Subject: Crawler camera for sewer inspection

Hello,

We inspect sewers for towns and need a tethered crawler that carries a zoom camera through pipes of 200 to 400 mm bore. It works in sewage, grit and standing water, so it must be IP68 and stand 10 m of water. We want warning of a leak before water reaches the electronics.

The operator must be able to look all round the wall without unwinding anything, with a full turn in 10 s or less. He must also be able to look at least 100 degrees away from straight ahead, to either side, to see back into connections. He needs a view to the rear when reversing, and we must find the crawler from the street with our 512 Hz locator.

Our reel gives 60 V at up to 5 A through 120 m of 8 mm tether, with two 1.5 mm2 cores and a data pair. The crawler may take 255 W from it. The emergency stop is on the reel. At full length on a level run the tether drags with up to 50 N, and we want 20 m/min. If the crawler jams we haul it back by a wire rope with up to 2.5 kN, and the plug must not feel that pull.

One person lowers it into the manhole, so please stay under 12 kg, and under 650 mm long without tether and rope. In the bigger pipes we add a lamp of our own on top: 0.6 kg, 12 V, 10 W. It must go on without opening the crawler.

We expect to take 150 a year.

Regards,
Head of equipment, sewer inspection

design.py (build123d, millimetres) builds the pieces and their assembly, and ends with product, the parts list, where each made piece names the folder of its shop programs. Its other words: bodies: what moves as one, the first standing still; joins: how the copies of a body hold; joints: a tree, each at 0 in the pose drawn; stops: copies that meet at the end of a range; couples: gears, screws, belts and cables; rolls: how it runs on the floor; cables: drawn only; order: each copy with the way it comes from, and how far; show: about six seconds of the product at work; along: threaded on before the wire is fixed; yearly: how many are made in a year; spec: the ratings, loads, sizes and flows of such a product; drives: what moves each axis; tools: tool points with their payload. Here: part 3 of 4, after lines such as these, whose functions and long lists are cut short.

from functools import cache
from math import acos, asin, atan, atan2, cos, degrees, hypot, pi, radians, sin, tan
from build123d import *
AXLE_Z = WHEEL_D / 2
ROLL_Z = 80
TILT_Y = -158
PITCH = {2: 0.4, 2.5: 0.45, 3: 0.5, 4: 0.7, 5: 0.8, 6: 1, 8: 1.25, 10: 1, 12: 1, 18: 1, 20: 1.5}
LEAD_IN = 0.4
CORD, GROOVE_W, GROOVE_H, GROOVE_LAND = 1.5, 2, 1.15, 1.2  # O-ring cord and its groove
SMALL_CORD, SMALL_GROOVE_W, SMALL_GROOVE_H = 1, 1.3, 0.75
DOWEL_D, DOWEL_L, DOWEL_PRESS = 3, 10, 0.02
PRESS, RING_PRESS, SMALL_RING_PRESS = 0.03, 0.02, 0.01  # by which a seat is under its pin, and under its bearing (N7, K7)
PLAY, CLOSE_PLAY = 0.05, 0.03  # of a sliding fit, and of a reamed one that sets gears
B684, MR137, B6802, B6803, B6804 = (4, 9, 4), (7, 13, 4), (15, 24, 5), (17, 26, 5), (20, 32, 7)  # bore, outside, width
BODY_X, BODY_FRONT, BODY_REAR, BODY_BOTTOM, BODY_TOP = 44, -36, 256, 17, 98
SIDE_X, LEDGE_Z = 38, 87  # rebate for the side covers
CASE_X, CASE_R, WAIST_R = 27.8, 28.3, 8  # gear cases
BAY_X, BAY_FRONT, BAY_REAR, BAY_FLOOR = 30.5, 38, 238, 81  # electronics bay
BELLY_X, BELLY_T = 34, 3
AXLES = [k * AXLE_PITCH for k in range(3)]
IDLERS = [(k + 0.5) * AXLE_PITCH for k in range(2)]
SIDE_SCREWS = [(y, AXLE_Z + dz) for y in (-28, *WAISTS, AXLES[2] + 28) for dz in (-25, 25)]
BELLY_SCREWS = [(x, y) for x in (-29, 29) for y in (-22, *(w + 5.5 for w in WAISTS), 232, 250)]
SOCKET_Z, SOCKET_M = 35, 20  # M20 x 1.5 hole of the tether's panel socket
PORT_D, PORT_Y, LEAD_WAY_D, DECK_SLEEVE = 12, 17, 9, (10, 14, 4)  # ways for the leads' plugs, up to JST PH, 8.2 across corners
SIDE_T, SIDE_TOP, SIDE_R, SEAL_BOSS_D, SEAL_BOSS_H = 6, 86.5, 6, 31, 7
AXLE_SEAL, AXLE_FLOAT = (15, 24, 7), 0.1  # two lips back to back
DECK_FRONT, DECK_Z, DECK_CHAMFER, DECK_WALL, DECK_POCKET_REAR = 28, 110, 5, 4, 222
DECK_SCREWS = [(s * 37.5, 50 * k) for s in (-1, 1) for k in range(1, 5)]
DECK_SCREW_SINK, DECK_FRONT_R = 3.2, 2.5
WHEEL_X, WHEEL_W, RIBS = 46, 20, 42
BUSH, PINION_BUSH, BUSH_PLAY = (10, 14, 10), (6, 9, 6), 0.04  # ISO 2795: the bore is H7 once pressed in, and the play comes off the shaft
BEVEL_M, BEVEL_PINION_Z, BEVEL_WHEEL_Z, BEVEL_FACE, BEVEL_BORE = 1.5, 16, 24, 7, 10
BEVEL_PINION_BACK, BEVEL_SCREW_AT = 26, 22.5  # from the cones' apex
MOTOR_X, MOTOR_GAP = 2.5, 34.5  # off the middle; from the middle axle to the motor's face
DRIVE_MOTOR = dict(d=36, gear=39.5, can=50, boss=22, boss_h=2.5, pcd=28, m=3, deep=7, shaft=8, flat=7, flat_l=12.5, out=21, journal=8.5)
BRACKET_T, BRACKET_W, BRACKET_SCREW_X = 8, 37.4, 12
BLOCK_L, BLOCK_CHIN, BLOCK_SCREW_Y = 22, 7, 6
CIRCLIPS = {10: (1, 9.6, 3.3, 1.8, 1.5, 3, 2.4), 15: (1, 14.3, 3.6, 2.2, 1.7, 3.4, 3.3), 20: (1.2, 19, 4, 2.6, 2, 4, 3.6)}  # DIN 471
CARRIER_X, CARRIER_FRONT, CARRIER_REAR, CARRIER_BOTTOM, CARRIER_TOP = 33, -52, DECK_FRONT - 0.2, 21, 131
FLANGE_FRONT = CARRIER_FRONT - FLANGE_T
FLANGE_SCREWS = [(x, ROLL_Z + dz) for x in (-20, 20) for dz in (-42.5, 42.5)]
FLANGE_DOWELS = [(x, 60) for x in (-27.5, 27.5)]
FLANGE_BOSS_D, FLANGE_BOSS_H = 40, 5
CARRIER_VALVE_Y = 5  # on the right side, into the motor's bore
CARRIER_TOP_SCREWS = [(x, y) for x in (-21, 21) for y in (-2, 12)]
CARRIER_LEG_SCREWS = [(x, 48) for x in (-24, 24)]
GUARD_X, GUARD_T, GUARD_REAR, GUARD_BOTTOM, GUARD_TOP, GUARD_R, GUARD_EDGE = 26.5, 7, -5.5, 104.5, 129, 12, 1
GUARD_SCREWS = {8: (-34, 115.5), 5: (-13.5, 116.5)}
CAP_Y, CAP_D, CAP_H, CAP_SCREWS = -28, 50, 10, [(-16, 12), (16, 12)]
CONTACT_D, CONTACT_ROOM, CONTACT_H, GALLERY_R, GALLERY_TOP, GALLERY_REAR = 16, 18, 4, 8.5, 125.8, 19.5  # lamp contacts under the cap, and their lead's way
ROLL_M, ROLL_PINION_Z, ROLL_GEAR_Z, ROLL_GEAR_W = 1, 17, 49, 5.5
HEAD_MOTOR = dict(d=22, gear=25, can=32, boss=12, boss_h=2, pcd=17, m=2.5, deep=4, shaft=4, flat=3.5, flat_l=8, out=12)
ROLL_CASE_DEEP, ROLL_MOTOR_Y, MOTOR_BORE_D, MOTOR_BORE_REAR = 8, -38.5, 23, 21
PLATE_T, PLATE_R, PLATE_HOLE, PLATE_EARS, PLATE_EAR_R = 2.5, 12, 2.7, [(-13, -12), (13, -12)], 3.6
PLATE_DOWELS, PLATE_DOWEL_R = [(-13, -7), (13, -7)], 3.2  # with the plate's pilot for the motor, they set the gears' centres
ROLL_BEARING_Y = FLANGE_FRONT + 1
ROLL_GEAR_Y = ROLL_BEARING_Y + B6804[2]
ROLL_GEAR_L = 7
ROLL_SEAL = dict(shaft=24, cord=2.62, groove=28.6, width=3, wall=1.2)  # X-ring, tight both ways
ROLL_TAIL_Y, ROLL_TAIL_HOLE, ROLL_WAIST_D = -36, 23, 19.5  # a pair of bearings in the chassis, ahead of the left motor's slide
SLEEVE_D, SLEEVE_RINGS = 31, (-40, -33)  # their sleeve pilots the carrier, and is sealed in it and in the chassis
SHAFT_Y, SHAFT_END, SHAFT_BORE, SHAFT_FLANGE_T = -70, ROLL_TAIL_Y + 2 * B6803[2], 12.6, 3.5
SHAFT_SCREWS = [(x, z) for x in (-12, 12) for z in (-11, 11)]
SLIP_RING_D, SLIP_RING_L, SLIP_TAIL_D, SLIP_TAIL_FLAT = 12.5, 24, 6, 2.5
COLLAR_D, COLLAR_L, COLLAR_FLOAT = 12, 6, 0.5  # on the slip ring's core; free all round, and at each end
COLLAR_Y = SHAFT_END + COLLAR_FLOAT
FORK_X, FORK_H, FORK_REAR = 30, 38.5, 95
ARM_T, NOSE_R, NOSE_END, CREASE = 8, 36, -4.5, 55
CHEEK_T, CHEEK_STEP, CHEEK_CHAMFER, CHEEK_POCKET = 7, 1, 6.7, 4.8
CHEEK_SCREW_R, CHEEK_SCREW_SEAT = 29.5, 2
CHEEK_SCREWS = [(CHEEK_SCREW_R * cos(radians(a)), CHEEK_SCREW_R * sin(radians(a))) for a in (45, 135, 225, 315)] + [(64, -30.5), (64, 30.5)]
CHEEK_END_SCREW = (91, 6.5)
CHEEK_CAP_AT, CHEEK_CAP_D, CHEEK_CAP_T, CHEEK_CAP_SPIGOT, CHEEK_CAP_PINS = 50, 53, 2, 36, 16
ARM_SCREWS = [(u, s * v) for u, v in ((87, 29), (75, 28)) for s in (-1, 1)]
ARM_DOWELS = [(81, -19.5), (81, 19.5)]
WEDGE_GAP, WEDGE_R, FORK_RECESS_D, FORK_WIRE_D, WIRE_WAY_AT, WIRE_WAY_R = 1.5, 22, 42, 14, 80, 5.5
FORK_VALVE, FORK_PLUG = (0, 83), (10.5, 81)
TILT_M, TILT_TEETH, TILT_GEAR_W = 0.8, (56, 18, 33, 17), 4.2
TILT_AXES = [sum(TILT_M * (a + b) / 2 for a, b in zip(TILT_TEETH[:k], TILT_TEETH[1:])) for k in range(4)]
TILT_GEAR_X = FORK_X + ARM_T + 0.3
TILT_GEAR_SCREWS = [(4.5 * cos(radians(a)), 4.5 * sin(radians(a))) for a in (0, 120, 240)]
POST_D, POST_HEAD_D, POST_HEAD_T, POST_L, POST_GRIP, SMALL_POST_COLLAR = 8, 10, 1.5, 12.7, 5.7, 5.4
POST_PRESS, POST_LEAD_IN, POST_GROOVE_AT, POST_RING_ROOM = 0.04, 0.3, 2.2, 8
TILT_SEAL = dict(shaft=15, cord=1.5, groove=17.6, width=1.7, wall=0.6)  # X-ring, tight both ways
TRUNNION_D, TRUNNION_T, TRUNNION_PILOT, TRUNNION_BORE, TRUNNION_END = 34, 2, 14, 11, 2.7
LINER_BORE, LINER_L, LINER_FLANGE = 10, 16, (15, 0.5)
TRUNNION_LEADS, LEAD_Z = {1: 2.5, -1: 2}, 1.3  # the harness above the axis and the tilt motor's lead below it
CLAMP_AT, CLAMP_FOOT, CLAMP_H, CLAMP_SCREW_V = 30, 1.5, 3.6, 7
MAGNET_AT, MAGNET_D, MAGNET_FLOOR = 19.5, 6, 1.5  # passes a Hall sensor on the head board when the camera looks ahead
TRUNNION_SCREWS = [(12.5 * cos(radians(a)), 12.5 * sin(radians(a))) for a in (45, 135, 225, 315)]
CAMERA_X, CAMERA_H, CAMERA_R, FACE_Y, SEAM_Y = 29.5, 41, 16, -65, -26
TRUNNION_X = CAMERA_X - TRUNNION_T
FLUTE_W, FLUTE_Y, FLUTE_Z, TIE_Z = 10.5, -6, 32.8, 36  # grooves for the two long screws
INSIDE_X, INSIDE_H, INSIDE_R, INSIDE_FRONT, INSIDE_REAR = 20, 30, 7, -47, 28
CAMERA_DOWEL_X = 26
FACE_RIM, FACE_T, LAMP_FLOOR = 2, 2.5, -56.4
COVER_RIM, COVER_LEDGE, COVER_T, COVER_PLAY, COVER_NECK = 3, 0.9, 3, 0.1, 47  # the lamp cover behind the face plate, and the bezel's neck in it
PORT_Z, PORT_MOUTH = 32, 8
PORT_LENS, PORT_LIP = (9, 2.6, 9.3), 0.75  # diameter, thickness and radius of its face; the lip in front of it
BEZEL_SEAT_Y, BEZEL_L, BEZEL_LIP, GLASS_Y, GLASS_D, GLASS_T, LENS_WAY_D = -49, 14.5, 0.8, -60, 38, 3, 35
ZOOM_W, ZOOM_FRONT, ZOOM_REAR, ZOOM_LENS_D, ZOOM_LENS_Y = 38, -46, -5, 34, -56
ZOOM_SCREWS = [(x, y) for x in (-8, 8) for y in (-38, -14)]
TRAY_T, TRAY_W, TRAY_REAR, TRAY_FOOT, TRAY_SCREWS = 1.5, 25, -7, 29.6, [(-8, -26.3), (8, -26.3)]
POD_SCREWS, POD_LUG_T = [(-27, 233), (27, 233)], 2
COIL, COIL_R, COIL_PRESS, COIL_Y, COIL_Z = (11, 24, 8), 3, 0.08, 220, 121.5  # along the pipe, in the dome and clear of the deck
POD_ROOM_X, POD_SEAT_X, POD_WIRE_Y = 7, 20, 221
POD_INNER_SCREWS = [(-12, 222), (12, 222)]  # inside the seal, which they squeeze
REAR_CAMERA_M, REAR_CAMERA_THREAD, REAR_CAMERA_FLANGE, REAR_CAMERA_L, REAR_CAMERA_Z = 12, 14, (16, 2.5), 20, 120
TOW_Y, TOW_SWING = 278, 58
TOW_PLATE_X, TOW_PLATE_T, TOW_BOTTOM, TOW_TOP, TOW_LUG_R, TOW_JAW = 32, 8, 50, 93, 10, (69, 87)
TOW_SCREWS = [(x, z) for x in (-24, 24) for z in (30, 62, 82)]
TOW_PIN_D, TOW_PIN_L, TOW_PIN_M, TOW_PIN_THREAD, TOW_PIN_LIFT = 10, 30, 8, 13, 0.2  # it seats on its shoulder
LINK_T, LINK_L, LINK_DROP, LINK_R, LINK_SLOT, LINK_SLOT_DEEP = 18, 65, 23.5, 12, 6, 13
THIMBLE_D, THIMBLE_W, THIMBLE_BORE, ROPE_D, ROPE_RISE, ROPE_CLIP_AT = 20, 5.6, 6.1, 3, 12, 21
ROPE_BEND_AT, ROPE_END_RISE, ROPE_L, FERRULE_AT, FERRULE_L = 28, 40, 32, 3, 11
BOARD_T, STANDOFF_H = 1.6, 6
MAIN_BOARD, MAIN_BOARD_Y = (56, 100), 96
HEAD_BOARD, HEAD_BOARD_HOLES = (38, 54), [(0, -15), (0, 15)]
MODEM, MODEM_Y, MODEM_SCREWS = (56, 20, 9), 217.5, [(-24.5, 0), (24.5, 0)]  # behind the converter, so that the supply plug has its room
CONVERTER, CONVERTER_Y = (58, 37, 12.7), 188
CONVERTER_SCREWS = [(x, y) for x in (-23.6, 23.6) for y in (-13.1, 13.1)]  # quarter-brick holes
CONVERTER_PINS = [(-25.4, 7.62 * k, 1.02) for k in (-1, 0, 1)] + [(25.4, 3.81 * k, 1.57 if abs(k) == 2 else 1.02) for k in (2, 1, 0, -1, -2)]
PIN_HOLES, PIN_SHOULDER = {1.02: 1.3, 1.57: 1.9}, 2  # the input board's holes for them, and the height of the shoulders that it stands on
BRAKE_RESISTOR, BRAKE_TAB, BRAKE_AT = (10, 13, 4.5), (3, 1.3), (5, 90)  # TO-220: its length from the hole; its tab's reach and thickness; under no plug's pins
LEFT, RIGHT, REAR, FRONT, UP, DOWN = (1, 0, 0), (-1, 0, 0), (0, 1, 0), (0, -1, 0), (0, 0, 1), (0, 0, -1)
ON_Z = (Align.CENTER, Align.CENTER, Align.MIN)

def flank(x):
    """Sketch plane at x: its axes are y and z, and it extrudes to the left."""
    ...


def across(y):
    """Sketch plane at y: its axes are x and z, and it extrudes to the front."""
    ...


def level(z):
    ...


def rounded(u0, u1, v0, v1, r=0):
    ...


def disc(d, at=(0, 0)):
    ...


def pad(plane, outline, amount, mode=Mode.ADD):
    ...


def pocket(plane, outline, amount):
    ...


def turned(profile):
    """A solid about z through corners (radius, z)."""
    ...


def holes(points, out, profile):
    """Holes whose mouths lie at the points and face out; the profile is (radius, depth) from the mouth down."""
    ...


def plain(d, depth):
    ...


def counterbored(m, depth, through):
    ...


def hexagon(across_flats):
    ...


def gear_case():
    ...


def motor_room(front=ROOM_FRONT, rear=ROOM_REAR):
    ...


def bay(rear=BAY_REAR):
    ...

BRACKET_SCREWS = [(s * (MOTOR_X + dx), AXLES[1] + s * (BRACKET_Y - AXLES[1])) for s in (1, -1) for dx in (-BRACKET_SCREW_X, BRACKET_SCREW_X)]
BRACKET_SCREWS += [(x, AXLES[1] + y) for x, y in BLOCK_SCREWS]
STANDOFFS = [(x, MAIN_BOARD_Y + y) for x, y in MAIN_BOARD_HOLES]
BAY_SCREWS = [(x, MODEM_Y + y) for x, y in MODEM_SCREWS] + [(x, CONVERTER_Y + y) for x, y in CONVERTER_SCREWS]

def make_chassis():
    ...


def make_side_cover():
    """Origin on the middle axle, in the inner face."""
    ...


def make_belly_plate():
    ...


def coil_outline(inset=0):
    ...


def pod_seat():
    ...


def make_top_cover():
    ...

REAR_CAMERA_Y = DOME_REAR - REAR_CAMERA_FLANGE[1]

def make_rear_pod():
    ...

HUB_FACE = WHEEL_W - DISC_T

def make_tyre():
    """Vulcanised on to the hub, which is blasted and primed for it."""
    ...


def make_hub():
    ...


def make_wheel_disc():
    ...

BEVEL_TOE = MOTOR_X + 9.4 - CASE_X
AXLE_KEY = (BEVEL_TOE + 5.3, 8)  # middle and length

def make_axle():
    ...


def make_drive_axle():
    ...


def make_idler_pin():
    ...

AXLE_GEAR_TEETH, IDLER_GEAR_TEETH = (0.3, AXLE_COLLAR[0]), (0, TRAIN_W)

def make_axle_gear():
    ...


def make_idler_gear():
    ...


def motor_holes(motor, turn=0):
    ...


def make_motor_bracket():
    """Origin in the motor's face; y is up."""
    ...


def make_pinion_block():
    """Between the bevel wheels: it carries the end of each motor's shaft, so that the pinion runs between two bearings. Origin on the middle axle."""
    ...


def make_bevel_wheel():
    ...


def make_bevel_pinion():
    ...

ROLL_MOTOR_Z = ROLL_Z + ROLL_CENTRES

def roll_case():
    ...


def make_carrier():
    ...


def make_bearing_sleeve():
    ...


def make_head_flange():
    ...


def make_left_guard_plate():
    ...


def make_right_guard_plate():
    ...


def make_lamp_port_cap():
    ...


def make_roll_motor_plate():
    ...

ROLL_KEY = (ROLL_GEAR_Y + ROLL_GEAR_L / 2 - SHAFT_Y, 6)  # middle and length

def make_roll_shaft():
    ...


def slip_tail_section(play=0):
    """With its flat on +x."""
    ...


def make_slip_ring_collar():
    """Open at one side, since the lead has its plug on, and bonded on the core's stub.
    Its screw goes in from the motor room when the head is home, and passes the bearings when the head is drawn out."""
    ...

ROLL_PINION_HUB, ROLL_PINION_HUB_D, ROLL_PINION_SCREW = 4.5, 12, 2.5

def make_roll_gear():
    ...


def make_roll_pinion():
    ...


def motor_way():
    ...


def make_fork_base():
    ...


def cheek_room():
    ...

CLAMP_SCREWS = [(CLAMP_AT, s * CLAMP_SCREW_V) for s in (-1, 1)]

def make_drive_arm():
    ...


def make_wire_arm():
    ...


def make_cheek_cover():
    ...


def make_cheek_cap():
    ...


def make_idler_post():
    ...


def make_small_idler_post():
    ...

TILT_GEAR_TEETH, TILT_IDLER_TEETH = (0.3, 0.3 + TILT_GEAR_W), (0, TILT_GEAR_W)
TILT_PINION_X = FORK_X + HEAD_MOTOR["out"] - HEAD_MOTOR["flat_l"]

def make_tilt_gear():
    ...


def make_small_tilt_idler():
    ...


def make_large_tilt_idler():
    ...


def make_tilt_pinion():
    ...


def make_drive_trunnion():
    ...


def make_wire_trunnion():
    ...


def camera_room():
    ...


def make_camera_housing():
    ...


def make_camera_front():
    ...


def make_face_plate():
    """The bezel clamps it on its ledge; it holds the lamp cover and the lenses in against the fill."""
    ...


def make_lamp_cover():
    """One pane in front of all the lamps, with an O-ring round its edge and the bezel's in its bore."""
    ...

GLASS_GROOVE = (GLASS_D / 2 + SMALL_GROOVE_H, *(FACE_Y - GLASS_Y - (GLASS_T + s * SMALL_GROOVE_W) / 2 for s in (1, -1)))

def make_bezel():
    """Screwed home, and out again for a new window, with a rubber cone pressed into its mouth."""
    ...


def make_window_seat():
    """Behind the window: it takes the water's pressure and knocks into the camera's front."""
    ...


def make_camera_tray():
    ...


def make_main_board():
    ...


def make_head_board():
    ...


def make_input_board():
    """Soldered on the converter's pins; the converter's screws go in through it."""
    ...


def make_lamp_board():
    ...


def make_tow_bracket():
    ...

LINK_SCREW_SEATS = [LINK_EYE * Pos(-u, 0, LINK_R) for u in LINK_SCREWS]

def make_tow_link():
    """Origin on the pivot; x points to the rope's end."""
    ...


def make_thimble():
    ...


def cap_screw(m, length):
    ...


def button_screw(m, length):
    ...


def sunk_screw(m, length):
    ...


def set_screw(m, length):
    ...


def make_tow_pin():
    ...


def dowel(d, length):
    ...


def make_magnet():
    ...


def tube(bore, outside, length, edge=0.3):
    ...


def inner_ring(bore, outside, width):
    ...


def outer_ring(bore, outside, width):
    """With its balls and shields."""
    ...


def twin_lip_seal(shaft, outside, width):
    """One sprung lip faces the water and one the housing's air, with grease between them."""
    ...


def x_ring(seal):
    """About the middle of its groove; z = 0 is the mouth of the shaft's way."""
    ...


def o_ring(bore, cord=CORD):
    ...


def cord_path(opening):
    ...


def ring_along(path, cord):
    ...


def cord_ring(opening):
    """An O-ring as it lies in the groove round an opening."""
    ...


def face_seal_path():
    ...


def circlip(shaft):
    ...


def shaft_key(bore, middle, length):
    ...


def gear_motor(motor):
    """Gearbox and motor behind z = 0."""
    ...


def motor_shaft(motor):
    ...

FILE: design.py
def make_slip_ring_body():
    with BuildPart() as body:
        Cylinder(SLIP_RING_D / 2, SLIP_RING_L, align=ON_Z)
        holes([(0, 0, SLIP_RING_L)], UP, plain(SLIP_TAIL_D + 0.2, SLIP_RING_L - 4))
    return body.part


def make_slip_ring_core():
    """Its lead leaves through the end of a stub with a flat."""
    with BuildPart() as core:
        pad(level(4), disc(SLIP_TAIL_D), SLIP_RING_L - 4)
        pad(level(SLIP_RING_L), slip_tail_section(), COLLAR_FLOAT + COLLAR_L)
        chamfer(core.edges().group_by(Axis.Z)[-1], 0.3)
    return core.part


def make_trunnion_liner():
    (flange, thick), bore, r = LINER_FLANGE, LINER_BORE / 2, (TRUNNION_BORE - PLAY) / 2
    return turned([(bore, thick - LINER_L), (r, thick - LINER_L), (r, 0), (flange / 2, 0), (flange / 2, thick), (bore + LEAD_IN, thick), (bore, thick - LEAD_IN)])


def make_harness_clamp():
    with BuildPart() as clamp:
        pad(Plane.XY, rounded(-3, 3, -CLAMP_SCREW_V - 3, CLAMP_SCREW_V + 3, 2.5), CLAMP_FOOT)
        pad(Plane.XY, rounded(-3, 3, 3 - CLAMP_SCREW_V, CLAMP_SCREW_V - 3), CLAMP_H)
        for side, d in TRUNNION_LEADS.items():
            pocket(flank(-3), rounded(-side * LEAD_Z - d / 2, -side * LEAD_Z + d / 2, -d, d, 0.49 * d), 6)
        holes([(0, s * CLAMP_SCREW_V, CLAMP_FOOT) for s in (-1, 1)], UP, plain(3.2, CLAMP_FOOT))
    return clamp.part


def make_brake_resistor():
    (wide, long, high), (reach, thick) = BRAKE_RESISTOR, BRAKE_TAB
    with BuildPart() as resistor:
        pad(Plane.XY, rounded(-wide / 2, wide / 2, -long, reach), thick)
        pad(Plane.XY, rounded(-wide / 2, wide / 2, -long, -reach - 0.5), high)
        holes([(0, 0, thick)], UP, plain(3.6, thick))
    return resistor.part


def make_fill_valve():
    with BuildPart() as valve:
        with BuildSketch(Plane.XZ):
            with BuildLine():
                Polyline((0, 9.5), (0, -6), (2.5, -6), (3, -5.5), (3, 0), (5.7, 0), (5.7, 5.5))
                RadiusArc((0, 9.5), (5.7, 5.5), 6.2)
            make_face()
        revolve(axis=Axis.Z)
        pocket(Plane.XY, disc(20) - hexagon(10), 10)
    return valve.part


def make_standoff():
    with BuildPart() as post:
        Cylinder(0.59 * 5.5, STANDOFF_H, align=ON_Z)
        chamfer(post.edges().filter_by(GeomType.CIRCLE), 0.44)
        pad(Plane.XY.rotated((0, 0, 30)), hexagon(5.5), STANDOFF_H, Mode.INTERSECT)
        add(turned([(0, -6), (1.2, -6), (1.5, -5.7), (1.5, -0.75), (1.175, -0.75), (1.175, 0), (0, 0)]))
        holes([(0, 0, STANDOFF_H)], UP, plain(3, STANDOFF_H - 1.5))
    return post.part


def module_case(size, screws):
    with BuildPart() as case:
        pad(Plane.XY, rounded(-size[0] / 2, size[0] / 2, -size[1] / 2, size[1] / 2, 2), size[2])
        holes([(x, y, size[2]) for x, y in screws], UP, counterbored(3, size[2] - 6, size[2]))
    return case.part


def make_converter():
    with BuildPart() as brick:
        add(module_case(CONVERTER, CONVERTER_SCREWS))
        for x, y, d in CONVERTER_PINS:
            pad(level(CONVERTER[2]), disc(d + 1.2, (x, y)), PIN_SHOULDER)
            pad(level(CONVERTER[2]), disc(d, (x, y)), PIN_SHOULDER + BOARD_T + 1)
    return brick.part


def make_zoom_block():
    with BuildPart() as block:
        pad(across(ZOOM_REAR), rounded(-ZOOM_W / 2, ZOOM_W / 2, -ZOOM_W / 2, ZOOM_W / 2, 3), ZOOM_REAR - ZOOM_FRONT)
        pad(across(ZOOM_FRONT), disc(ZOOM_LENS_D), ZOOM_FRONT - ZOOM_LENS_Y)
        holes([(0, ZOOM_LENS_Y, 0)], FRONT, [(15.5, 0), (15.5, 1), (13, 3), (6, 2.2), (0, 2)])
        holes([(x, y, -ZOOM_W / 2) for x, y in ZOOM_SCREWS], DOWN, plain(2, 4))
    return block.part


def make_port_lens():
    d, thick, face = PORT_LENS
    edge = (d / 2, thick - face + (face**2 - d**2 / 4) ** 0.5)
    with BuildPart() as lens:
        with BuildSketch(Plane.XZ):
            with BuildLine():
                Polyline((0, thick), (0, 0), (d / 2, 0), edge)
                RadiusArc((0, thick), edge, face)
            make_face()
        revolve(axis=Axis.Z)
    return lens.part


def make_lamp_contacts():
    with BuildPart() as block:
        Cylinder(CONTACT_D / 2, CONTACT_H - 0.5, align=ON_Z)
        with PolarLocations(4, 2):
            Cylinder(1.5, CONTACT_H, align=ON_Z)
    return block.part


def make_locating_coil():
    with BuildPart() as coil:
        pad(Plane.XY, coil_outline(), COIL[2])
        chamfer(coil.edges().group_by(Axis.Z)[-1], 0.5)
    return coil.part


def make_window():
    return tube(0, GLASS_D, GLASS_T)


def make_rear_camera():
    """Origin under its flange."""
    r, (flange, high) = REAR_CAMERA_M / 2, REAR_CAMERA_FLANGE
    with BuildPart() as camera:
        add(turned([(0, high - REAR_CAMERA_L), (r - 1, high - REAR_CAMERA_L), (r - 1, -REAR_CAMERA_THREAD), (r, -REAR_CAMERA_THREAD), (r, 0), (flange / 2, 0),
                    (flange / 2, high),
                    (r - 2, high), (r - 3, high - 1), (0, high - 0.5)]))
        holes([(x, 0, high) for x in (-r, r)], UP, plain(1.5, 1.5))  # for a pin spanner
    return camera.part


# Tether connector, from the rear wall: panel thread, hexagon, coupling thread M18 x 1, and the plug's sleeve with its grip beyond the tow bracket
SOCKET_THREAD, SOCKET_TAIL, SOCKET_HEX, COUPLING_M, COUPLING, INSERT_D = 10, 12, (24, 4), 18, (5, 15), 13
PLUG_D, PLUG_L, PLUG_GRIP = 22, 50.5, 18


def make_tether_socket():
    with BuildPart() as socket:
        add(turned([(0, -SOCKET_TAIL), (5, -SOCKET_TAIL), (5, -SOCKET_THREAD), (SOCKET_M / 2, -SOCKET_THREAD), (SOCKET_M / 2, 0), (COUPLING_M / 2, 0),
                    (COUPLING_M / 2, COUPLING[1]), (INSERT_D / 2, COUPLING[1]), (INSERT_D / 2, COUPLING[0]), (0, COUPLING[0])]))
        pad(Plane.XY, hexagon(SOCKET_HEX[0]), SOCKET_HEX[1])
    return socket.part


def make_tether_plug():
    r, insert, (mouth, floor) = PLUG_D / 2, INSERT_D / 2 - PLAY, COUPLING
    with BuildPart() as plug:
        add(turned([(0, mouth + 0.3), (insert, mouth + 0.3), (insert, floor), (COUPLING_M / 2, floor), (COUPLING_M / 2, mouth), (r, mouth), (r, PLUG_L - 0.5),
                    (r - 0.5, PLUG_L), (0, PLUG_L)]))
        with Locations((0, 0, PLUG_L - PLUG_GRIP)), PolarLocations(r, 24):
            Box(0.7, 0.7, PLUG_GRIP, align=ON_Z, mode=Mode.SUBTRACT)
    return plug.part


def make_ferrule():
    """As swaged, about the two strands, which run along z one behind the other in x."""
    with BuildPart() as ferrule:
        with BuildSketch():
            SlotCenterToCenter(ROPE_D, ROPE_D + 2)
            SlotCenterToCenter(ROPE_D, ROPE_D, mode=Mode.SUBTRACT)
        extrude(amount=FERRULE_L)
    return ferrule.part


def make_rope_clip():
    """DIN 741, about the two strands, which run along z one behind the other in x."""
    with BuildPart() as clip:
        with BuildSketch(Plane.YZ.offset(0.5)):
            with Locations((4.5, 0)):
                Circle(2)
        revolve(axis=Axis((0.5, 0, 0), DOWN), revolution_arc=180)
        pad(flank(-9), rounded(-10.5, 10.5, -5, 5, 4), 6)
        for y in (-4.5, 4.5):
            pad(flank(-17), disc(4, (y, 0)), 17.5)
            pad(Plane((-12.2, y, 0), x_dir=UP, z_dir=LEFT), hexagon(7), 3.2)
    return clip.part


# ---------------------------------------------------------------- where each copy stands


def at(point, z_dir=UP, x_dir=None):
    return Plane(point, x_dir=x_dir, z_dir=z_dir).location


def both_sides(places):
    """The left side's places, then the right side's: the same turned half round."""
    return [*places, *(Pos(0, 2 * AXLES[1]) * Rot(0, 0, 180) * place for place in places)]


def on_axles(x, ys=AXLES):
    return both_sides([at((x, y, AXLE_Z), LEFT, REAR) for y in ys])


def on_arms(points, z, arms=(0, 1)):
    return [ARMS[k] * Pos(u, v, z) for k in arms for u, v in points]


def in_head(points, z_dir, x_dir=None):
    return [HEAD * at(point, z_dir, x_dir) for point in points]


def meshing(angle, teeth, mate, toward=0):
    """Angle of a tooth of the mate, which lies toward that direction from a gear with a tooth at angle."""
    return toward + 180 + 180 / mate - (angle - toward) * teeth / mate


CORD_IN = GROOVE_H - CORD / 2  # an O-ring's middle, under the face
HEAD = Pos(0, TILT_Y, ROLL_Z)
ARMS = [HEAD * Rot(0, turn, 0) * at((FORK_X, 0, 0), LEFT, REAR) for turn in (0, 180)]
MOTOR_Y = AXLES[1] - MOTOR_GAP
BRACKET = at((MOTOR_X, MOTOR_Y, AXLE_Z), REAR, RIGHT)

ROLL_SHAFT = at((0, SHAFT_Y, ROLL_Z), REAR, LEFT)
ROLL_MOTOR = at((0, ROLL_MOTOR_Y, ROLL_MOTOR_Z), FRONT, LEFT)
ROLL_ROTOR = ROLL_MOTOR * Rot(0, 0, meshing(0, ROLL_GEAR_Z, ROLL_PINION_Z, 90) - 2 * 360 / ROLL_PINION_Z)
ROLL_PINION = ROLL_ROTOR * Pos(0, 0, ROLL_MOTOR_Y - ROLL_GEAR_Y - ROLL_GEAR_L - ROLL_PINION_HUB)
TILT_ANGLES = [0]
for gear, mate in zip(TILT_TEETH, TILT_TEETH[1:]):
    TILT_ANGLES.append(meshing(TILT_ANGLES[-1], gear, mate))
TILT_TRAIN = [ARMS[0] * Pos(u, 0) * Rot(0, 0, angle) for u, angle in zip(TILT_AXES, TILT_ANGLES)]
MAIN_BOARD_Z, HEAD_BOARD_Y = BAY_FLOOR + STANDOFF_H, INSIDE_REAR - STANDOFF_H
LINK = Pos(0, TOW_Y, sum(TOW_JAW) / 2) * Rot(0, 0, 90 - TOW_SWING)
ROPE = LINK * Pos(LINK_L, 0, -LINK_DROP) * Rot(0, -ROPE_RISE, 0)
ROPE_TAIL = ROPE * Pos(ROPE_BEND_AT, 0, 0) * Rot(0, -ROPE_END_RISE, 0)
INPUT_BOARD_Z = BAY_FLOOR + CONVERTER[2] + PIN_SHOULDER
FACE_RING_Y = FACE_Y + FACE_T + COVER_T / 2
REAR_BEARINGS = [at((0, ROLL_TAIL_Y + k * B6803[2], ROLL_Z), REAR) for k in range(2)]
SMALL_IDLER, LARGE_IDLER = (place * Pos(0, 0, TILT_GEAR_X - FORK_X) for place in TILT_TRAIN[1:3])
POSTS = on_arms([(TILT_AXES[2], 0)], 0) + on_arms([(TILT_AXES[1], 0)], 0, [0])
AXLE_BEARINGS = on_axles(CASE_X - B6802[2]) + on_axles(SIDE_X + AXLE_FLOAT) + on_arms([(0, 0)], ARM_T - B6802[2])

PLACES = {
    "Idler pin": on_axles(CASE_X, IDLERS),
    "Idler bush": on_axles(CASE_X + 0.1, IDLERS),
    "Idler gear": on_axles(CASE_X + AXLE_GEAR_TEETH[0], IDLERS),
    "Inner ring 6802": AXLE_BEARINGS,
    "Outer ring 6802": AXLE_BEARINGS,
    "Axle": on_axles(CASE_X, AXLES[::2]),
    "Drive axle": on_axles(CASE_X, AXLES[1:2]),
    "Axle key": on_axles(CASE_X, AXLES[1:2]),
    "Axle gear": on_axles(CASE_X),
    "Bevel wheel": on_axles(MOTOR_X, AXLES[1:2]),
    "Axle circlip": on_axles(CASE_X + BEVEL_TOE - CIRCLIPS[10][0], AXLES[1:2]),
    "Drive motor": both_sides([BRACKET]),
    "Drive motor shaft": both_sides([BRACKET * Rot(0, 0, 180)]),
    "Motor bracket": both_sides([BRACKET]),
    "Drive motor screw": both_sides([BRACKET * Pos(u, v, BRACKET_T - 3.3) for u, v in motor_holes(DRIVE_MOTOR)]),
    "Bevel pinion": both_sides([at((MOTOR_X, AXLES[1], AXLE_Z), FRONT, LEFT)]),
    "Bevel set screw": both_sides([at((MOTOR_X + DRIVE_MOTOR["shaft"], AXLES[1] - BEVEL_SCREW_AT, AXLE_Z), LEFT)]),
    "Pinion bush": both_sides([at((MOTOR_X, AXLES[1] - BLOCK_L / 2, AXLE_Z), REAR)]),
    "Bracket screw": [Pos(x, y, BAY_FLOOR - 4.5) for x, y in BRACKET_SCREWS],
    "Gear case seal": both_sides([flank(SIDE_X - CORD_IN).location]),
    "Side cover": on_axles(SIDE_X, AXLES[1:2]),
    "Axle seal": on_axles(SIDE_X + SIDE_T + SEAL_BOSS_H - AXLE_SEAL[2]),
    "Side cover screw": both_sides([at((SIDE_X + SIDE_T, y, z), LEFT) for y, z in SIDE_SCREWS]),
    "Hub": on_axles(WHEEL_X),
    "Tyre": on_axles(WHEEL_X),
    "Wheel disc": on_axles(WHEEL_X + HUB_FACE),
    "Wheel screw": on_axles(WHEEL_X + WHEEL_W),
    "Belly screw": [at((x, y, BODY_BOTTOM), DOWN) for x, y in BELLY_SCREWS],
    "Standoff": [Pos(x, y, BAY_FLOOR) for x, y in STANDOFFS] + in_head([(x, INSIDE_REAR, z) for x, z in HEAD_BOARD_HOLES], FRONT),
    "Board screw": [Pos(x, y, MAIN_BOARD_Z + BOARD_T) for x, y in STANDOFFS] + in_head([(x, HEAD_BOARD_Y - BOARD_T, z) for x, z in HEAD_BOARD_HOLES], FRONT),
    "Module screw": [Pos(x, y, BAY_FLOOR + 6) for x, y in BAY_SCREWS],
    "Deck screw": [Pos(x, y, DECK_Z - DECK_SCREW_SINK) for x, y in DECK_SCREWS],
    "Pod screw": [Pos(x, y, DECK_Z + POD_LUG_T) for x, y in POD_SCREWS],
    "Pod inner screw": [at((x, y, DECK_Z - DECK_WALL), DOWN) for x, y in POD_INNER_SCREWS],
    "Fill valve": [at((-CARRIER_X, CARRIER_VALVE_Y, ROLL_MOTOR_Z), RIGHT), HEAD * Pos(*FORK_VALVE, FORK_H)],
    "Tow screw": [at((x, BODY_REAR + TOW_PLATE_T, z), REAR) for x, z in TOW_SCREWS],
    "Link screw": [LINK * place for place in LINK_SCREW_SEATS],
    "Carrier top screw": [Pos(x, y, CARRIER_TOP - 4.5) for x, y in CARRIER_TOP_SCREWS],
    "Carrier leg screw": [at((x, CARRIER_FRONT + 4.5, z), FRONT) for x, z in CARRIER_LEG_SCREWS],
    "Carrier seal": [at((0, y, ROLL_Z), REAR) for y in SLEEVE_RINGS],
    "Inner ring 6803": REAR_BEARINGS,
    "Outer ring 6803": REAR_BEARINGS,
    "Large guard screw": [at((out[0] * (GUARD_X + GUARD_T), *GUARD_SCREWS[8]), out) for out in (LEFT, RIGHT)],
    "Small guard screw": [at((out[0] * (GUARD_X + GUARD_T), *GUARD_SCREWS[5]), out) for out in (LEFT, RIGHT)],
    "Cap screw": [Pos(x, CAP_Y + y, CARRIER_TOP + CAP_H - 4) for x, y in CAP_SCREWS],
    "Roll motor screw": [ROLL_MOTOR * Pos(u, v, PLATE_T) for u, v in motor_holes(HEAD_MOTOR)],
    "Motor plate screw": [ROLL_MOTOR * Pos(u, v, PLATE_T) for u, v in PLATE_EARS],
    "Head motor": [ROLL_MOTOR, ARMS[0] * Pos(TILT_AXES[3], 0) * Rot(0, 0, 45)],
    "Head motor shaft": [ROLL_ROTOR, TILT_TRAIN[3]],
    "Dowel": [at((x, CARRIER_FRONT + DOWEL_L / 2, z), FRONT) for x, z in FLANGE_DOWELS] + on_arms(ARM_DOWELS, -DOWEL_L / 2)
             + in_head([(s * CAMERA_DOWEL_X, SEAM_Y + DOWEL_L / 2, 0) for s in (1, -1)], FRONT) + [ROLL_MOTOR * Pos(u, v, -DOWEL_L / 2) for u, v in PLATE_DOWELS],
    "Flange screw": [at((x, FLANGE_FRONT + 4.5, z), FRONT) for x, z in FLANGE_SCREWS],
    "Shaft screw": [ROLL_SHAFT * Pos(u, v, SHAFT_FLANGE_T) for u, v in SHAFT_SCREWS],
    "Arm seal": on_arms([(0, 0)], -CORD_IN),
    "Arm screw": on_arms(ARM_SCREWS, ARM_T),
    "Tilt seal": on_arms([(0, 0)], 0),
    "Idler post": POSTS[:2],
    "Post seal": [post * Pos(0, 0, POST_GROOVE_AT + SMALL_GROOVE_W / 2) for post in POSTS],
    "Cap screw seal": [post * Pos(0, 0, POST_L + GROOVE_H / 2) for post in POSTS[:2]],
    "Tilt motor screw": on_arms([(TILT_AXES[3] + u, v) for u, v in motor_holes(HEAD_MOTOR, 45)], ARM_T - 3.5, [0]),
    "Tilt gear screw": on_arms(TILT_GEAR_SCREWS, ARM_T + TILT_GEAR_TEETH[1], [0]),
    "Clamp screw": on_arms(CLAMP_SCREWS, ARM_T + CLAMP_FOOT, [1]),
    "Cheek seal": on_arms([(0, 0)], ARM_T - CORD_IN),
    "Cheek cover": on_arms([(0, 0)], ARM_T),
    "Cheek screw": on_arms(CHEEK_SCREWS, ARM_T + CHEEK_SCREW_SEAT),
    "Cheek end screw": on_arms([CHEEK_END_SCREW], ARM_T + CHEEK_T),
    "Cheek cap seal": on_arms([(CHEEK_CAP_AT, 0)], ARM_T + CHEEK_T - CORD_IN),
    "Cheek cap": on_arms([(CHEEK_CAP_AT, 0)], ARM_T + CHEEK_T),
    "Cheek cap screw": on_arms([(CHEEK_CAP_AT, 0)], ARM_T + CHEEK_T + CHEEK_CAP_T),
    "Trunnion seal": on_arms([(0, 0)], TRUNNION_X - FORK_X - CORD_IN),
    "Trunnion screw": on_arms(TRUNNION_SCREWS, CAMERA_X - FORK_X),
    "Tie screw": in_head([(0, FLUTE_Y, s * TIE_Z) for s in (1, -1)], REAR),
    "Tray screw": in_head([(x, INSIDE_FRONT + TRAY_T, z) for x, z in TRAY_SCREWS], REAR),
    "Zoom screw": in_head([(x, y, -ZOOM_W / 2 - TRAY_T) for x, y in ZOOM_SCREWS], DOWN),
    "Port lens": in_head([(0, FACE_Y + FACE_T, s * PORT_Z) for s in (1, -1)], FRONT),
}


def placed(name, piece):
    return [place * piece for place in PLACES[name]]


def round_seal(opening):
    return o_ring(opening + 2 * GROOVE_LAND + GROOVE_W - CORD)


def radial_seal(bore, cord=SMALL_CORD, groove=SMALL_GROOVE_H):
    """An O-ring in a piece's groove, sealing on the bore round it."""
    return o_ring(bore - groove - cord, cord)


if __name__ == "__main__":
    assembly = Compound(children=[
        Pos() * make_chassis(),  # Chassis-1
        *placed("Idler pin", make_idler_pin()),  # Idler pin
        *placed("Idler bush", tube(BUSH[0], BUSH[1] + PRESS, BUSH[2])),  # Idler bush
        *placed("Idler gear", make_idler_gear()),  # Idler gear
        *placed("Inner ring 6802", inner_ring(*B6802)),  # Inner ring 6802
        *placed("Outer ring 6802", outer_ring(*B6802)),  # Outer ring 6802
        *placed("Axle", make_axle()),  # Axle
        *placed("Drive axle", make_drive_axle()),  # Drive axle
        *placed("Axle key", shaft_key(BEVEL_BORE, *AXLE_KEY)),  # Axle key
        *placed("Axle gear", make_axle_gear()),  # Axle gear
        *placed("Bevel wheel", make_bevel_wheel()),  # Bevel wheel
        *placed("Axle circlip", circlip(BEVEL_BORE)),  # Axle circlip
        *placed("Drive motor", gear_motor(DRIVE_MOTOR)),  # Drive motor
        *placed("Drive motor shaft", motor_shaft(DRIVE_MOTOR)),  # Drive motor shaft
        *placed("Motor bracket", make_motor_bracket()),  # Motor bracket
        *placed("Drive motor screw", cap_screw(3, 10)),  # Drive motor screw
        *placed("Bevel pinion", make_bevel_pinion()),  # Bevel pinion
        *placed("Bevel set screw", set_screw(4, 5)),  # Bevel set screw
        Pos(0, AXLES[1], AXLE_Z) * make_pinion_block(),  # Pinion block-1
        *placed("Pinion bush", tube(PINION_BUSH[0], PINION_BUSH[1] + PRESS, PINION_BUSH[2])),  # Pinion bush
        *placed("Bracket screw", cap_screw(4, 12)),  # Bracket screw
        *placed("Gear case seal", cord_ring(gear_case())),  # Gear case seal
        *placed("Side cover", make_side_cover()),  # Side cover
        *placed("Axle seal", twin_lip_seal(*AXLE_SEAL)),  # Axle seal
        *placed("Side cover screw", sunk_screw(4, 12)),  # Side cover screw
        *placed("Hub", make_hub()),  # Hub
        *placed("Tyre", make_tyre()),  # Tyre
        *placed("Wheel disc", make_wheel_disc()),  # Wheel disc
        *placed("Wheel screw", button_screw(8, 16)),  # Wheel screw
        Pos(0, 0, BODY_BOTTOM + BELLY_T + CORD_IN) * cord_ring(motor_room()),  # Belly seal-1
        Pos(0, 0, BODY_BOTTOM) * make_belly_plate(),  # Belly plate-1
        *placed("Belly screw", sunk_screw(3, 8)),  # Belly screw
        Pos(*BRAKE_AT, BAY_FLOOR) * make_brake_resistor(),  # Brake resistor-1
        Pos(*BRAKE_AT, BAY_FLOOR + BRAKE_TAB[1]) * cap_screw(3, 5),  # Resistor screw-1
        *placed("Standoff", make_standoff()),  # Standoff
        Pos(0, MAIN_BOARD_Y, MAIN_BOARD_Z) * make_main_board(),  # Main board-1
        *placed("Board screw", cap_screw(3, 5)),  # Board screw
        Pos(0, MODEM_Y, BAY_FLOOR) * module_case(MODEM, MODEM_SCREWS),  # Modem-1
        Pos(0, CONVERTER_Y, BAY_FLOOR) * make_converter(),  # Converter-1
        Pos(0, CONVERTER_Y, INPUT_BOARD_Z) * make_input_board(),  # Input board-1
        *placed("Module screw", cap_screw(3, 12)),  # Module screw
        Pos(0, 0, BODY_TOP - CORD_IN) * cord_ring(bay()),  # Deck seal-1
        Pos() * make_top_cover(),  # Top cover-1
        *placed("Deck screw", cap_screw(3, 16)),  # Deck screw
        Pos(0, POD_WIRE_Y, DECK_Z - DECK_WALL) * tube(*DECK_SLEEVE),  # Deck sleeve-1
        Pos(0, 0, DECK_Z - CORD_IN) * cord_ring(pod_seat()),  # Pod seal-1
        Pos() * make_rear_pod(),  # Rear pod-1
        Pos(0, COIL_Y, COIL_Z) * make_locating_coil(),  # Locating coil-1
        at((0, REAR_CAMERA_Y, REAR_CAMERA_Z), REAR) * make_rear_camera(),  # Reversing camera-1
        *placed("Pod screw", cap_screw(3, 8)),  # Pod screw
        *placed("Pod inner screw", cap_screw(3, 12)),  # Pod inner screw
        at((0, BODY_REAR, SOCKET_Z), REAR, LEFT) * make_tether_socket(),  # Tether socket-1
        at((0, BODY_REAR, SOCKET_Z), REAR) * make_tether_plug(),  # Tether plug-1
        *placed("Fill valve", make_fill_valve()),  # Fill valve
        Pos() * make_tow_bracket(),  # Tow bracket-1
        *placed("Tow screw", sunk_screw(6, 16)),  # Tow screw
        Pos(0, TOW_Y, TOW_TOP + TOW_PIN_LIFT) * make_tow_pin(),  # Tow pin-1
        LINK * make_tow_link(),  # Tow link-1
        *placed("Link screw", button_screw(4, 6)),  # Link screw
        LINK * at((LINK_L, -THIMBLE_W / 2, -LINK_DROP), REAR) * make_thimble(),  # Thimble-1
        LINK * at((LINK_L, 2 - LINK_T / 2, -LINK_DROP), FRONT) * cap_screw(6, 16),  # Thimble screw-1
        ROPE * at((ROPE_CLIP_AT, 0, 0), LEFT, UP) * make_rope_clip(),  # Rope clip-1
        ROPE_TAIL * at((FERRULE_AT, 0, 0), LEFT, UP) * make_ferrule(),  # Ferrule-1
        Pos(0, PORT_Y, BODY_TOP - CORD_IN) * round_seal(PORT_D),  # Lead port seal-1
        Pos() * make_carrier(),  # Carrier-1
        *placed("Carrier top screw", cap_screw(4, 35)),  # Carrier top screw
        *placed("Carrier leg screw", cap_screw(4, 20)),  # Carrier leg screw
        Pos() * make_left_guard_plate(),  # Left guard plate-1
        Pos() * make_right_guard_plate(),  # Right guard plate-1
        *placed("Large guard screw", sunk_screw(8, 16)),  # Large guard screw
        *placed("Small guard screw", sunk_screw(5, 16)),  # Small guard screw
        Pos(0, CAP_Y, CARRIER_TOP - 1) * make_lamp_contacts(),  # Lamp contacts-1
        Pos(0, CAP_Y, CARRIER_TOP - CORD_IN) * round_seal(CONTACT_ROOM),  # Lamp port seal-1
        Pos(0, CAP_Y, CARRIER_TOP) * make_lamp_port_cap(),  # Lamp port cap-1
        *placed("Cap screw", cap_screw(3, 12)),  # Cap screw
        *placed("Head motor", gear_motor(HEAD_MOTOR)),  # Head motor
        *placed("Head motor shaft", motor_shaft(HEAD_MOTOR)),  # Head motor shaft
        ROLL_MOTOR * make_roll_motor_plate(),  # Roll motor plate-1
        *placed("Roll motor screw", cap_screw(2.5, 6)),  # Roll motor screw
        *placed("Motor plate screw", cap_screw(3, 8)),  # Motor plate screw
        ROLL_PINION * make_roll_pinion(),  # Roll pinion-1
        ROLL_PINION * at((5.5, 0, ROLL_PINION_SCREW), LEFT) * set_screw(3, 4),  # Roll set screw-1
        at((0, CARRIER_FRONT + ROLL_CASE_DEEP, ROLL_Z), REAR) * make_bearing_sleeve(),  # Bearing sleeve-1
        *placed("Carrier seal", radial_seal(SLEEVE_D, CORD, GROOVE_H)),  # Carrier seal
        *placed("Inner ring 6803", inner_ring(*B6803)),  # Inner ring 6803
        *placed("Outer ring 6803", outer_ring(*B6803)),  # Outer ring 6803
        across(CARRIER_FRONT + CORD_IN).location * cord_ring(roll_case()),  # Flange seal-1
        *placed("Dowel", dowel(DOWEL_D, DOWEL_L)),  # Dowel
        Pos() * make_head_flange(),  # Head flange-1
        *placed("Flange screw", cap_screw(4, 12)),  # Flange screw
        at((0, FLANGE_FRONT - FLANGE_BOSS_H, ROLL_Z), REAR) * x_ring(ROLL_SEAL),  # Roll seal-1
        at((0, ROLL_BEARING_Y, ROLL_Z), REAR) * inner_ring(*B6804),  # Inner ring 6804-1
        at((0, ROLL_BEARING_Y, ROLL_Z), REAR) * outer_ring(*B6804),  # Outer ring 6804-1
        ROLL_SHAFT * make_roll_shaft(),  # Roll shaft-1
        ROLL_SHAFT * shaft_key(B6804[0], *ROLL_KEY),  # Roll key-1
        at((0, ROLL_GEAR_Y, ROLL_Z), REAR, LEFT) * make_roll_gear(),  # Roll gear-1
        at((0, ROLL_GEAR_Y + ROLL_GEAR_L, ROLL_Z), REAR, LEFT) * circlip(B6804[0]),  # Roll circlip-1
        at((0, SHAFT_END - SLIP_RING_L, ROLL_Z), REAR) * make_slip_ring_body(),  # Slip ring body-1
        at((0, SHAFT_END - SLIP_RING_L, ROLL_Z), REAR, DOWN) * make_slip_ring_core(),  # Slip ring core-1
        at((0, COLLAR_Y, ROLL_Z), REAR, DOWN) * make_slip_ring_collar(),  # Slip ring collar-1
        at((0, COLLAR_Y + COLLAR_L / 2, ROLL_Z - COLLAR_D / 2), DOWN) * cap_screw(2, 3),  # Stay screw-1
        *placed("Shaft screw", sunk_screw(3, 8)),  # Shaft screw
        at((0, SHAFT_Y - CORD_IN, ROLL_Z), REAR) * round_seal(FORK_WIRE_D),  # Shaft seal-1
        HEAD * make_fork_base(),  # Fork base-1
        HEAD * Pos(*FORK_PLUG, FORK_H - 3.5) * button_screw(5, 6),  # Blanking screw-1
        *placed("Arm seal", cord_ring(motor_way())),  # Arm seal
        ARMS[0] * make_drive_arm(),  # Drive arm-1
        ARMS[1] * make_wire_arm(),  # Wire arm-1
        *placed("Arm screw", sunk_screw(4, 16)),  # Arm screw
        *placed("Tilt seal", x_ring(TILT_SEAL)),  # Tilt seal
        *placed("Idler post", make_idler_post()),  # Idler post
        POSTS[2] * make_small_idler_post(),  # Small idler post-1
        *placed("Post seal", radial_seal(POST_D)),  # Post seal
        *placed("Tilt motor screw", cap_screw(2.5, 8)),  # Tilt motor screw
        TILT_TRAIN[0] * Pos(0, 0, ARM_T) * make_tilt_gear(),  # Tilt gear-1
        *placed("Tilt gear screw", sunk_screw(3, 8)),  # Tilt gear screw
        SMALL_IDLER * make_small_tilt_idler(),  # Small tilt idler-1
        SMALL_IDLER * inner_ring(*B684),  # Inner ring 684-1
        SMALL_IDLER * outer_ring(*B684),  # Outer ring 684-1
        LARGE_IDLER * make_large_tilt_idler(),  # Large tilt idler-1
        LARGE_IDLER * inner_ring(*MR137),  # Inner ring MR137-1
        LARGE_IDLER * outer_ring(*MR137),  # Outer ring MR137-1
        TILT_TRAIN[3] * Pos(0, 0, TILT_PINION_X - FORK_X) * make_tilt_pinion(),  # Tilt pinion-1
        ARMS[1] * Pos(0, 0, ARM_T) * Rot(0, 0, -90) * circlip(B6802[0]),  # Trunnion circlip-1
        ARMS[1] * Pos(MAGNET_AT, 0, MAGNET_FLOOR) * make_magnet(),  # Index magnet-1
        ARMS[1] * Pos(CLAMP_AT, 0, ARM_T) * make_harness_clamp(),  # Harness clamp-1
        *placed("Clamp screw", button_screw(3, 5)),  # Clamp screw
        *placed("Cheek seal", cord_ring(cheek_room())),  # Cheek seal
        *placed("Cheek cover", make_cheek_cover()),  # Cheek cover
        *placed("Cheek screw", button_screw(3, 8)),  # Cheek screw
        *placed("Cheek end screw", button_screw(4, 12)),  # Cheek end screw
        *placed("Cheek cap seal", o_ring(CHEEK_CAP_SPIGOT)),  # Cheek cap seal
        *placed("Cap screw seal", o_ring(4)),  # Cap screw seal
        *placed("Cheek cap", make_cheek_cap()),  # Cheek cap
        *placed("Cheek cap screw", sunk_screw(4, 10)),  # Cheek cap screw
        HEAD * make_camera_housing(),  # Camera housing-1
        *placed("Trunnion seal", round_seal(TRUNNION_PILOT)),  # Trunnion seal
        ARMS[0] * Pos(0, 0, TRUNNION_X - FORK_X) * make_drive_trunnion(),  # Drive trunnion-1
        ARMS[1] * Pos(0, 0, TRUNNION_X - FORK_X) * make_wire_trunnion(),  # Wire trunnion-1
        ARMS[1] * Pos(0, 0, ARM_T + TRUNNION_END) * make_trunnion_liner(),  # Trunnion liner-1
        *placed("Trunnion screw", sunk_screw(3, 6)),  # Trunnion screw
        HEAD * across(HEAD_BOARD_Y).location * make_head_board(),  # Head board-1
        HEAD * across(SEAM_Y + CORD_IN).location * cord_ring(camera_room()),  # Camera seal-1
        HEAD * make_camera_front(),  # Camera front-1
        *placed("Tie screw", cap_screw(3, 25)),  # Tie screw
        HEAD * make_camera_tray(),  # Camera tray-1
        *placed("Tray screw", cap_screw(3, 6)),  # Tray screw
        HEAD * make_zoom_block(),  # Zoom block-1
        *placed("Zoom screw", cap_screw(2, 5)),  # Zoom screw
        HEAD * across(LAMP_FLOOR).location * make_lamp_board(),  # Lamp board-1
        HEAD * across(FACE_Y + FACE_T).location * make_face_plate(),  # Face plate-1
        HEAD * across(FACE_RING_Y).location * ring_along(face_seal_path(), SMALL_CORD),  # Face seal-1
        HEAD * across(FACE_Y + FACE_T + COVER_T).location * make_lamp_cover(),  # Lamp cover-1
        *placed("Port lens", make_port_lens()),  # Port lens
        HEAD * across(FACE_RING_Y).location * radial_seal(COVER_NECK + 2 * PLAY),  # Bezel seal-1
        HEAD * across(FACE_Y).location * make_bezel(),  # Bezel-1
        HEAD * across(GLASS_Y + GLASS_T).location * make_window(),  # Window-1
        HEAD * across(GLASS_Y + GLASS_T / 2).location * radial_seal(2 * GLASS_GROOVE[0]),  # Window seal-1
        HEAD * across(BEZEL_SEAT_Y).location * make_window_seat(),  # Window seat-1
    ])

# ---------------------------------------------------------------- the product


def each(*names):
    """All copies of these pieces."""
    return [f"{name}-{k + 1}" for name in names for k in range(len(PLACES.get(name, [name])))]


def half(side, *names):
    """The copies on the left (0) or on the right (1)."""
    return [copy for name in names for k, copy in enumerate(each(name)) if 2 * k // len(PLACES[name]) == side]


def nth(name, *numbers):
    return [f"{name}-{n}" for n in numbers]


def xyz(vector):
    return [round(v, 3) for v in vector]


def made(folder, material, finish, **more):
    return {"folder": folder, "material": material, "finish": finish, **more}


def bought(name, finish=None, material=None, grams=None, **more):
    return {"bought": name, **{key: value for key, value in dict(finish=finish, material=material, grams=grams).items() if value}, **more}


def screw(name):
    return bought(name, "stainless steel")


def rubber(name):
    return bought(name, "black rubber", "rubber NBR")


def path_seal(path, cord):
    return rubber(f"O-ring {round(path.length / pi - cord)} x {cord}, NBR 70")


def cord_seal(opening):
    return path_seal(cord_path(opening), CORD)


def thread(male, d, start, end, pitch=None):
    return {"male": male, "d": d, "pitch": pitch or PITCH[d], "from": list(start), "to": list(end)}


def motor_threads(motor):
    return [thread(False, motor["m"], (u, v, 0), (u, v, -motor["deep"])) for u, v in motor_holes(motor)]


def din_471(shaft):
    thick, groove = CIRCLIPS[shaft][:2]
    return bought(f"shaft circlip DIN 471 {shaft} x {thick}, groove {groove} x {thick + 0.1:.1f}", "blackened steel", "spring steel", flexible=True)


ALLOY, SHEET_ALLOY, STAINLESS, GEAR_STEEL, ACETAL = "aluminium 6061-T6", "aluminium 5052-H32", "stainless steel 316", "alloy steel 42CrMo4", "acetal (POM)"
DRIVE_MOTOR_NAME = "brushless planetary gear motor 36 mm, 24 V, 110 rpm, 1.5 N m, with driver and Hall encoder, shaft 8 with flat and end journal 6 f7"
HEAD_MOTOR_NAME = "planetary gear motor 22 mm, 12 V, 25 rpm, 0.4 N m, with encoder and slip clutch"
SLIP_RING_NAME = "capsule slip ring 12.5 mm, 12 circuits in 6 pairs, 2 A each, with a lead and a 6-pole plug at each end"

# Screws are A4-70 and go in with medium thread locker, which also keeps the water out of the aluminium's threads; the wheel screws take 8 N m.
PIECES = {
    **{name: made(name.lower().replace(" ", "_"), material, finish) for material, finish, names in (
        (ALLOY, "aluminium", ("Chassis", "Side cover", "Top cover", "Motor bracket", "Hub", "Carrier", "Head flange", "Left guard plate", "Right guard plate", "Fork base",
                              "Drive arm", "Wire arm", "Cheek cover", "Camera housing", "Camera front", "Face plate", "Window seat", "Pinion block", "Bearing sleeve",
                              "Tow bracket", "Slip ring collar", "Roll motor plate")),
        (SHEET_ALLOY, "aluminium", ("Belly plate", "Camera tray")),
        (STAINLESS, "stainless steel", ("Wheel disc", "Axle", "Drive axle", "Roll shaft", "Cheek cap", "Idler post", "Small idler post", "Drive trunnion", "Wire trunnion",
                                        "Bezel", "Tow link", "Thimble")),
        (GEAR_STEEL, "steel", ("Axle gear", "Idler gear", "Idler pin", "Roll pinion", "Tilt pinion")),
        ("brass C360", "brass", ("Roll gear", "Tilt gear", "Small tilt idler", "Large tilt idler")),
        (ACETAL, "black plastic", ("Rear pod", "Lamp port cap")),
        ("rubber NBR", "black rubber", ("Tyre",)),
        ("PC", "clear", ("Lamp cover",)),
        ("FR4", "green plastic", ("Main board", "Head board", "Input board")),
        ("FR4", "white plastic", ("Lamp board",)),
    ) for name in names},
    **{name: screw(size) for size, names in {
        "ISO4762 M2x3": ("Stay screw",),
        "ISO4762 M2x5": ("Zoom screw",),
        "ISO4762 M2.5x6": ("Roll motor screw",),
        "ISO4762 M2.5x8": ("Tilt motor screw",),
        "ISO4762 M3x5": ("Board screw", "Resistor screw"),
        "ISO4762 M3x6": ("Tray screw",),
        "ISO4762 M3x8": ("Pod screw", "Motor plate screw"),
        "ISO4762 M3x10": ("Drive motor screw",),
        "ISO4762 M3x12": ("Module screw", "Cap screw", "Pod inner screw"),
        "ISO4762 M3x16": ("Deck screw",),
        "ISO4762 M3x25": ("Tie screw",),
        "ISO4762 M4x12": ("Bracket screw", "Flange screw"),
        "ISO4762 M4x20": ("Carrier leg screw",),
        "ISO4762 M4x35": ("Carrier top screw",),
        "ISO4762 M6x16": ("Thimble screw",),
        "ISO7380 M3x5": ("Clamp screw",),
        "ISO7380 M3x8": ("Cheek screw",),
        "ISO7380 M4x6": ("Link screw",),
        "ISO7380 M4x12": ("Cheek end screw",),
        "ISO7380 M5x6": ("Blanking screw",),
        "ISO7380 M8x16": ("Wheel screw",),
        "ISO10642 M3x6": ("Trunnion screw",),
        "ISO10642 M3x8": ("Belly screw", "Shaft screw", "Tilt gear screw"),
        "ISO10642 M4x10": ("Cheek cap screw",),
        "ISO10642 M4x12": ("Side cover screw",),
        "ISO10642 M4x16": ("Arm screw",),
        "ISO10642 M5x16": ("Small guard screw",),
        "ISO10642 M6x16": ("Tow screw",),
        "ISO10642 M8x16": ("Large guard screw",),
        "ISO4026 M3x4": ("Roll set screw",),
        "ISO4026 M4x5": ("Bevel set screw",),
        "ISO2338 3x10": ("Dowel",),
    }.items() for name in names},
    **{f"{ring} ring {size}": bought(f"BEARING {size}") for size in (684, 6802, 6803, 6804) for ring in ("Inner", "Outer")},
    **{f"{ring} ring MR137": bought("ball bearing MR137 ZZ, 7 x 13 x 4", "steel", "bearing steel 100Cr6") for ring in ("Inner", "Outer")},
    "Idler bush": bought("sintered bronze bush 10 x 14 x 10", "bronze", "sintered bronze", 5),
    "Pinion bush": bought("sintered bronze bush 6 x 9 x 6", "bronze", "sintered bronze", 1.4),
    "Axle key": bought("parallel key DIN 6885 A 3 x 3 x 8", "steel", "steel C45"),
    "Roll key": bought("parallel key DIN 6885 A 3 x 3 x 6", "steel", "steel C45"),
    "Axle circlip": din_471(10),
    "Trunnion circlip": din_471(15),
    "Roll circlip": din_471(20),
    "Bevel wheel": bought("bevel gear, module 1.5, 24 teeth, hardened, bore 10 with keyway", "blackened steel", "steel C45"),
    "Bevel pinion": bought("bevel gear, module 1.5, 16 teeth, hardened, bore 8 with flat and set screw hole", "blackened steel", "steel C45",
                           threads=[thread(False, 4, (9, 0, BEVEL_SCREW_AT), (3, 0, BEVEL_SCREW_AT))]),
    "Drive motor": bought(DRIVE_MOTOR_NAME, "steel", "steel", 390, threads=motor_threads(DRIVE_MOTOR)),
    "Drive motor shaft": bought(DRIVE_MOTOR_NAME, "steel", "steel", 10),
    "Head motor": bought(HEAD_MOTOR_NAME, "steel", "steel", 92, threads=motor_threads(HEAD_MOTOR)),
    "Head motor shaft": bought(HEAD_MOTOR_NAME, "steel", "steel", 2),
    "Slip ring body": bought(SLIP_RING_NAME, "black plastic", "PC", 6),
    "Slip ring core": bought(SLIP_RING_NAME, "black plastic", "PC", 3),
    "Deck sleeve": rubber("rubber cable sleeve {} x {} x {}".format(*DECK_SLEEVE)),
    "Trunnion liner": bought("flanged nylon bush 10 x 11 x 16", "white plastic", "PA6"),
    "Harness clamp": bought("nylon cord grip, screws 14 apart", "white plastic", "PA6"),
    "Index magnet": bought("MAGNET 6x6"),
    "Axle seal": rubber("rotary shaft seal {} x {} x {}, type DC, two sprung lips back to back, for 2 bar each way, NBR".format(*AXLE_SEAL)),
    "Roll seal": rubber("X-ring 23.47 x 2.62, NBR 80"),
    "Tilt seal": rubber("X-ring 15 x 1.5, NBR 80"),
    "Gear case seal": cord_seal(gear_case()),
    "Belly seal": cord_seal(motor_room()),
    "Deck seal": cord_seal(bay()),
    "Pod seal": cord_seal(pod_seat()),
    "Flange seal": cord_seal(roll_case()),
    "Arm seal": cord_seal(motor_way()),
    "Cheek seal": cord_seal(cheek_room()),
    "Camera seal": cord_seal(camera_room()),
    "Lead port seal": cord_seal(disc(PORT_D)),
    "Carrier seal": rubber("O-ring 28 x 1.5, NBR 70"),
    "Shaft seal": cord_seal(disc(FORK_WIRE_D)),
    "Trunnion seal": cord_seal(disc(TRUNNION_PILOT)),
    "Lamp port seal": cord_seal(disc(CONTACT_ROOM)),
    "Post seal": rubber("O-ring 6 x 1, NBR 70"),
    "Cap screw seal": rubber("O-ring 4 x 1.5, NBR 70"),
    "Cheek cap seal": rubber("O-ring 36 x 1.5, NBR 70"),
    "Face seal": path_seal(face_seal_path(), SMALL_CORD),
    "Bezel seal": rubber("O-ring 45 x 1, NBR 70"),
    "Window seal": rubber("O-ring 38 x 1, NBR 70"),
    "Standoff": bought("male-female hexagon standoff M3 x 6 + 6, 5.5 across flats, brass", "brass", "brass", 1.41,
                       threads=[thread(True, 3, (0, 0, -0.75), (0, 0, -6)), thread(False, 3, (0, 0, STANDOFF_H), (0, 0, 1.5))]),
    "Modem": bought("two-wire video and data modem, 12 V 3 W", "black plastic", "ABS", 18),
    "Converter": bought("quarter-brick DC-DC converter with baseplate, DOSA pin-out, negative on/off logic, 36 to 75 V in, 24 V 10 A out, 240 W",
                        "aluminium", "aluminium", 70),
    "Brake resistor": bought("power resistor TO-220 with insulated tab, 15 ohm, 50 W", "black plastic", "PC", 2),
    "Locating coil": bought("potted 512 Hz sonde, 12 V 0.5 W", "dark grey plastic", "PC", 9),
    "Reversing camera": bought("sealed bullet camera M12 x 1 with flange, O-ring and LED ring, 12 V 1 W", "black plastic", "aluminium", 6,
                               threads=[thread(True, REAR_CAMERA_M, (0, 0, 0), (0, 0, -REAR_CAMERA_THREAD))]),
    "Zoom block": bought("zoom camera block 10x with autofocus, 12 V 3 W", "black plastic", "PC", 95,
                         threads=[thread(False, 2, (x, y, -ZOOM_W / 2), (x, y, 4 - ZOOM_W / 2)) for x, y in ZOOM_SCREWS]),
    "Window": bought("sapphire window 38 x 3", "clear", "glass", 13.5),
    "Port lens": bought("plano-convex lens 9 mm, focal length 18", "clear", "glass"),
    "Lamp contacts": bought("sealed contact pad, 2 poles, 12 V 2 A", "black plastic", "PC", 2),
    "Tether socket": bought("circular connector, panel socket M20 x 1.5 x 10 with O-ring and potted leads, 2 poles 10 A and a data pair, IP68, 150 V",
                            "stainless steel", STAINLESS, 60,
                            threads=[thread(True, SOCKET_M, (0, 0, 0), (0, 0, -SOCKET_THREAD)), thread(True, COUPLING_M, (0, 0, SOCKET_HEX[1]), (0, 0, COUPLING[1]))]),
    "Tether plug": bought("circular connector, cable plug with long locking sleeve, 2 poles 10 A and a data pair, IP68, 150 V", "stainless steel", STAINLESS, 95,
                          threads=[thread(False, COUPLING_M, *((0, 0, z) for z in COUPLING))]),
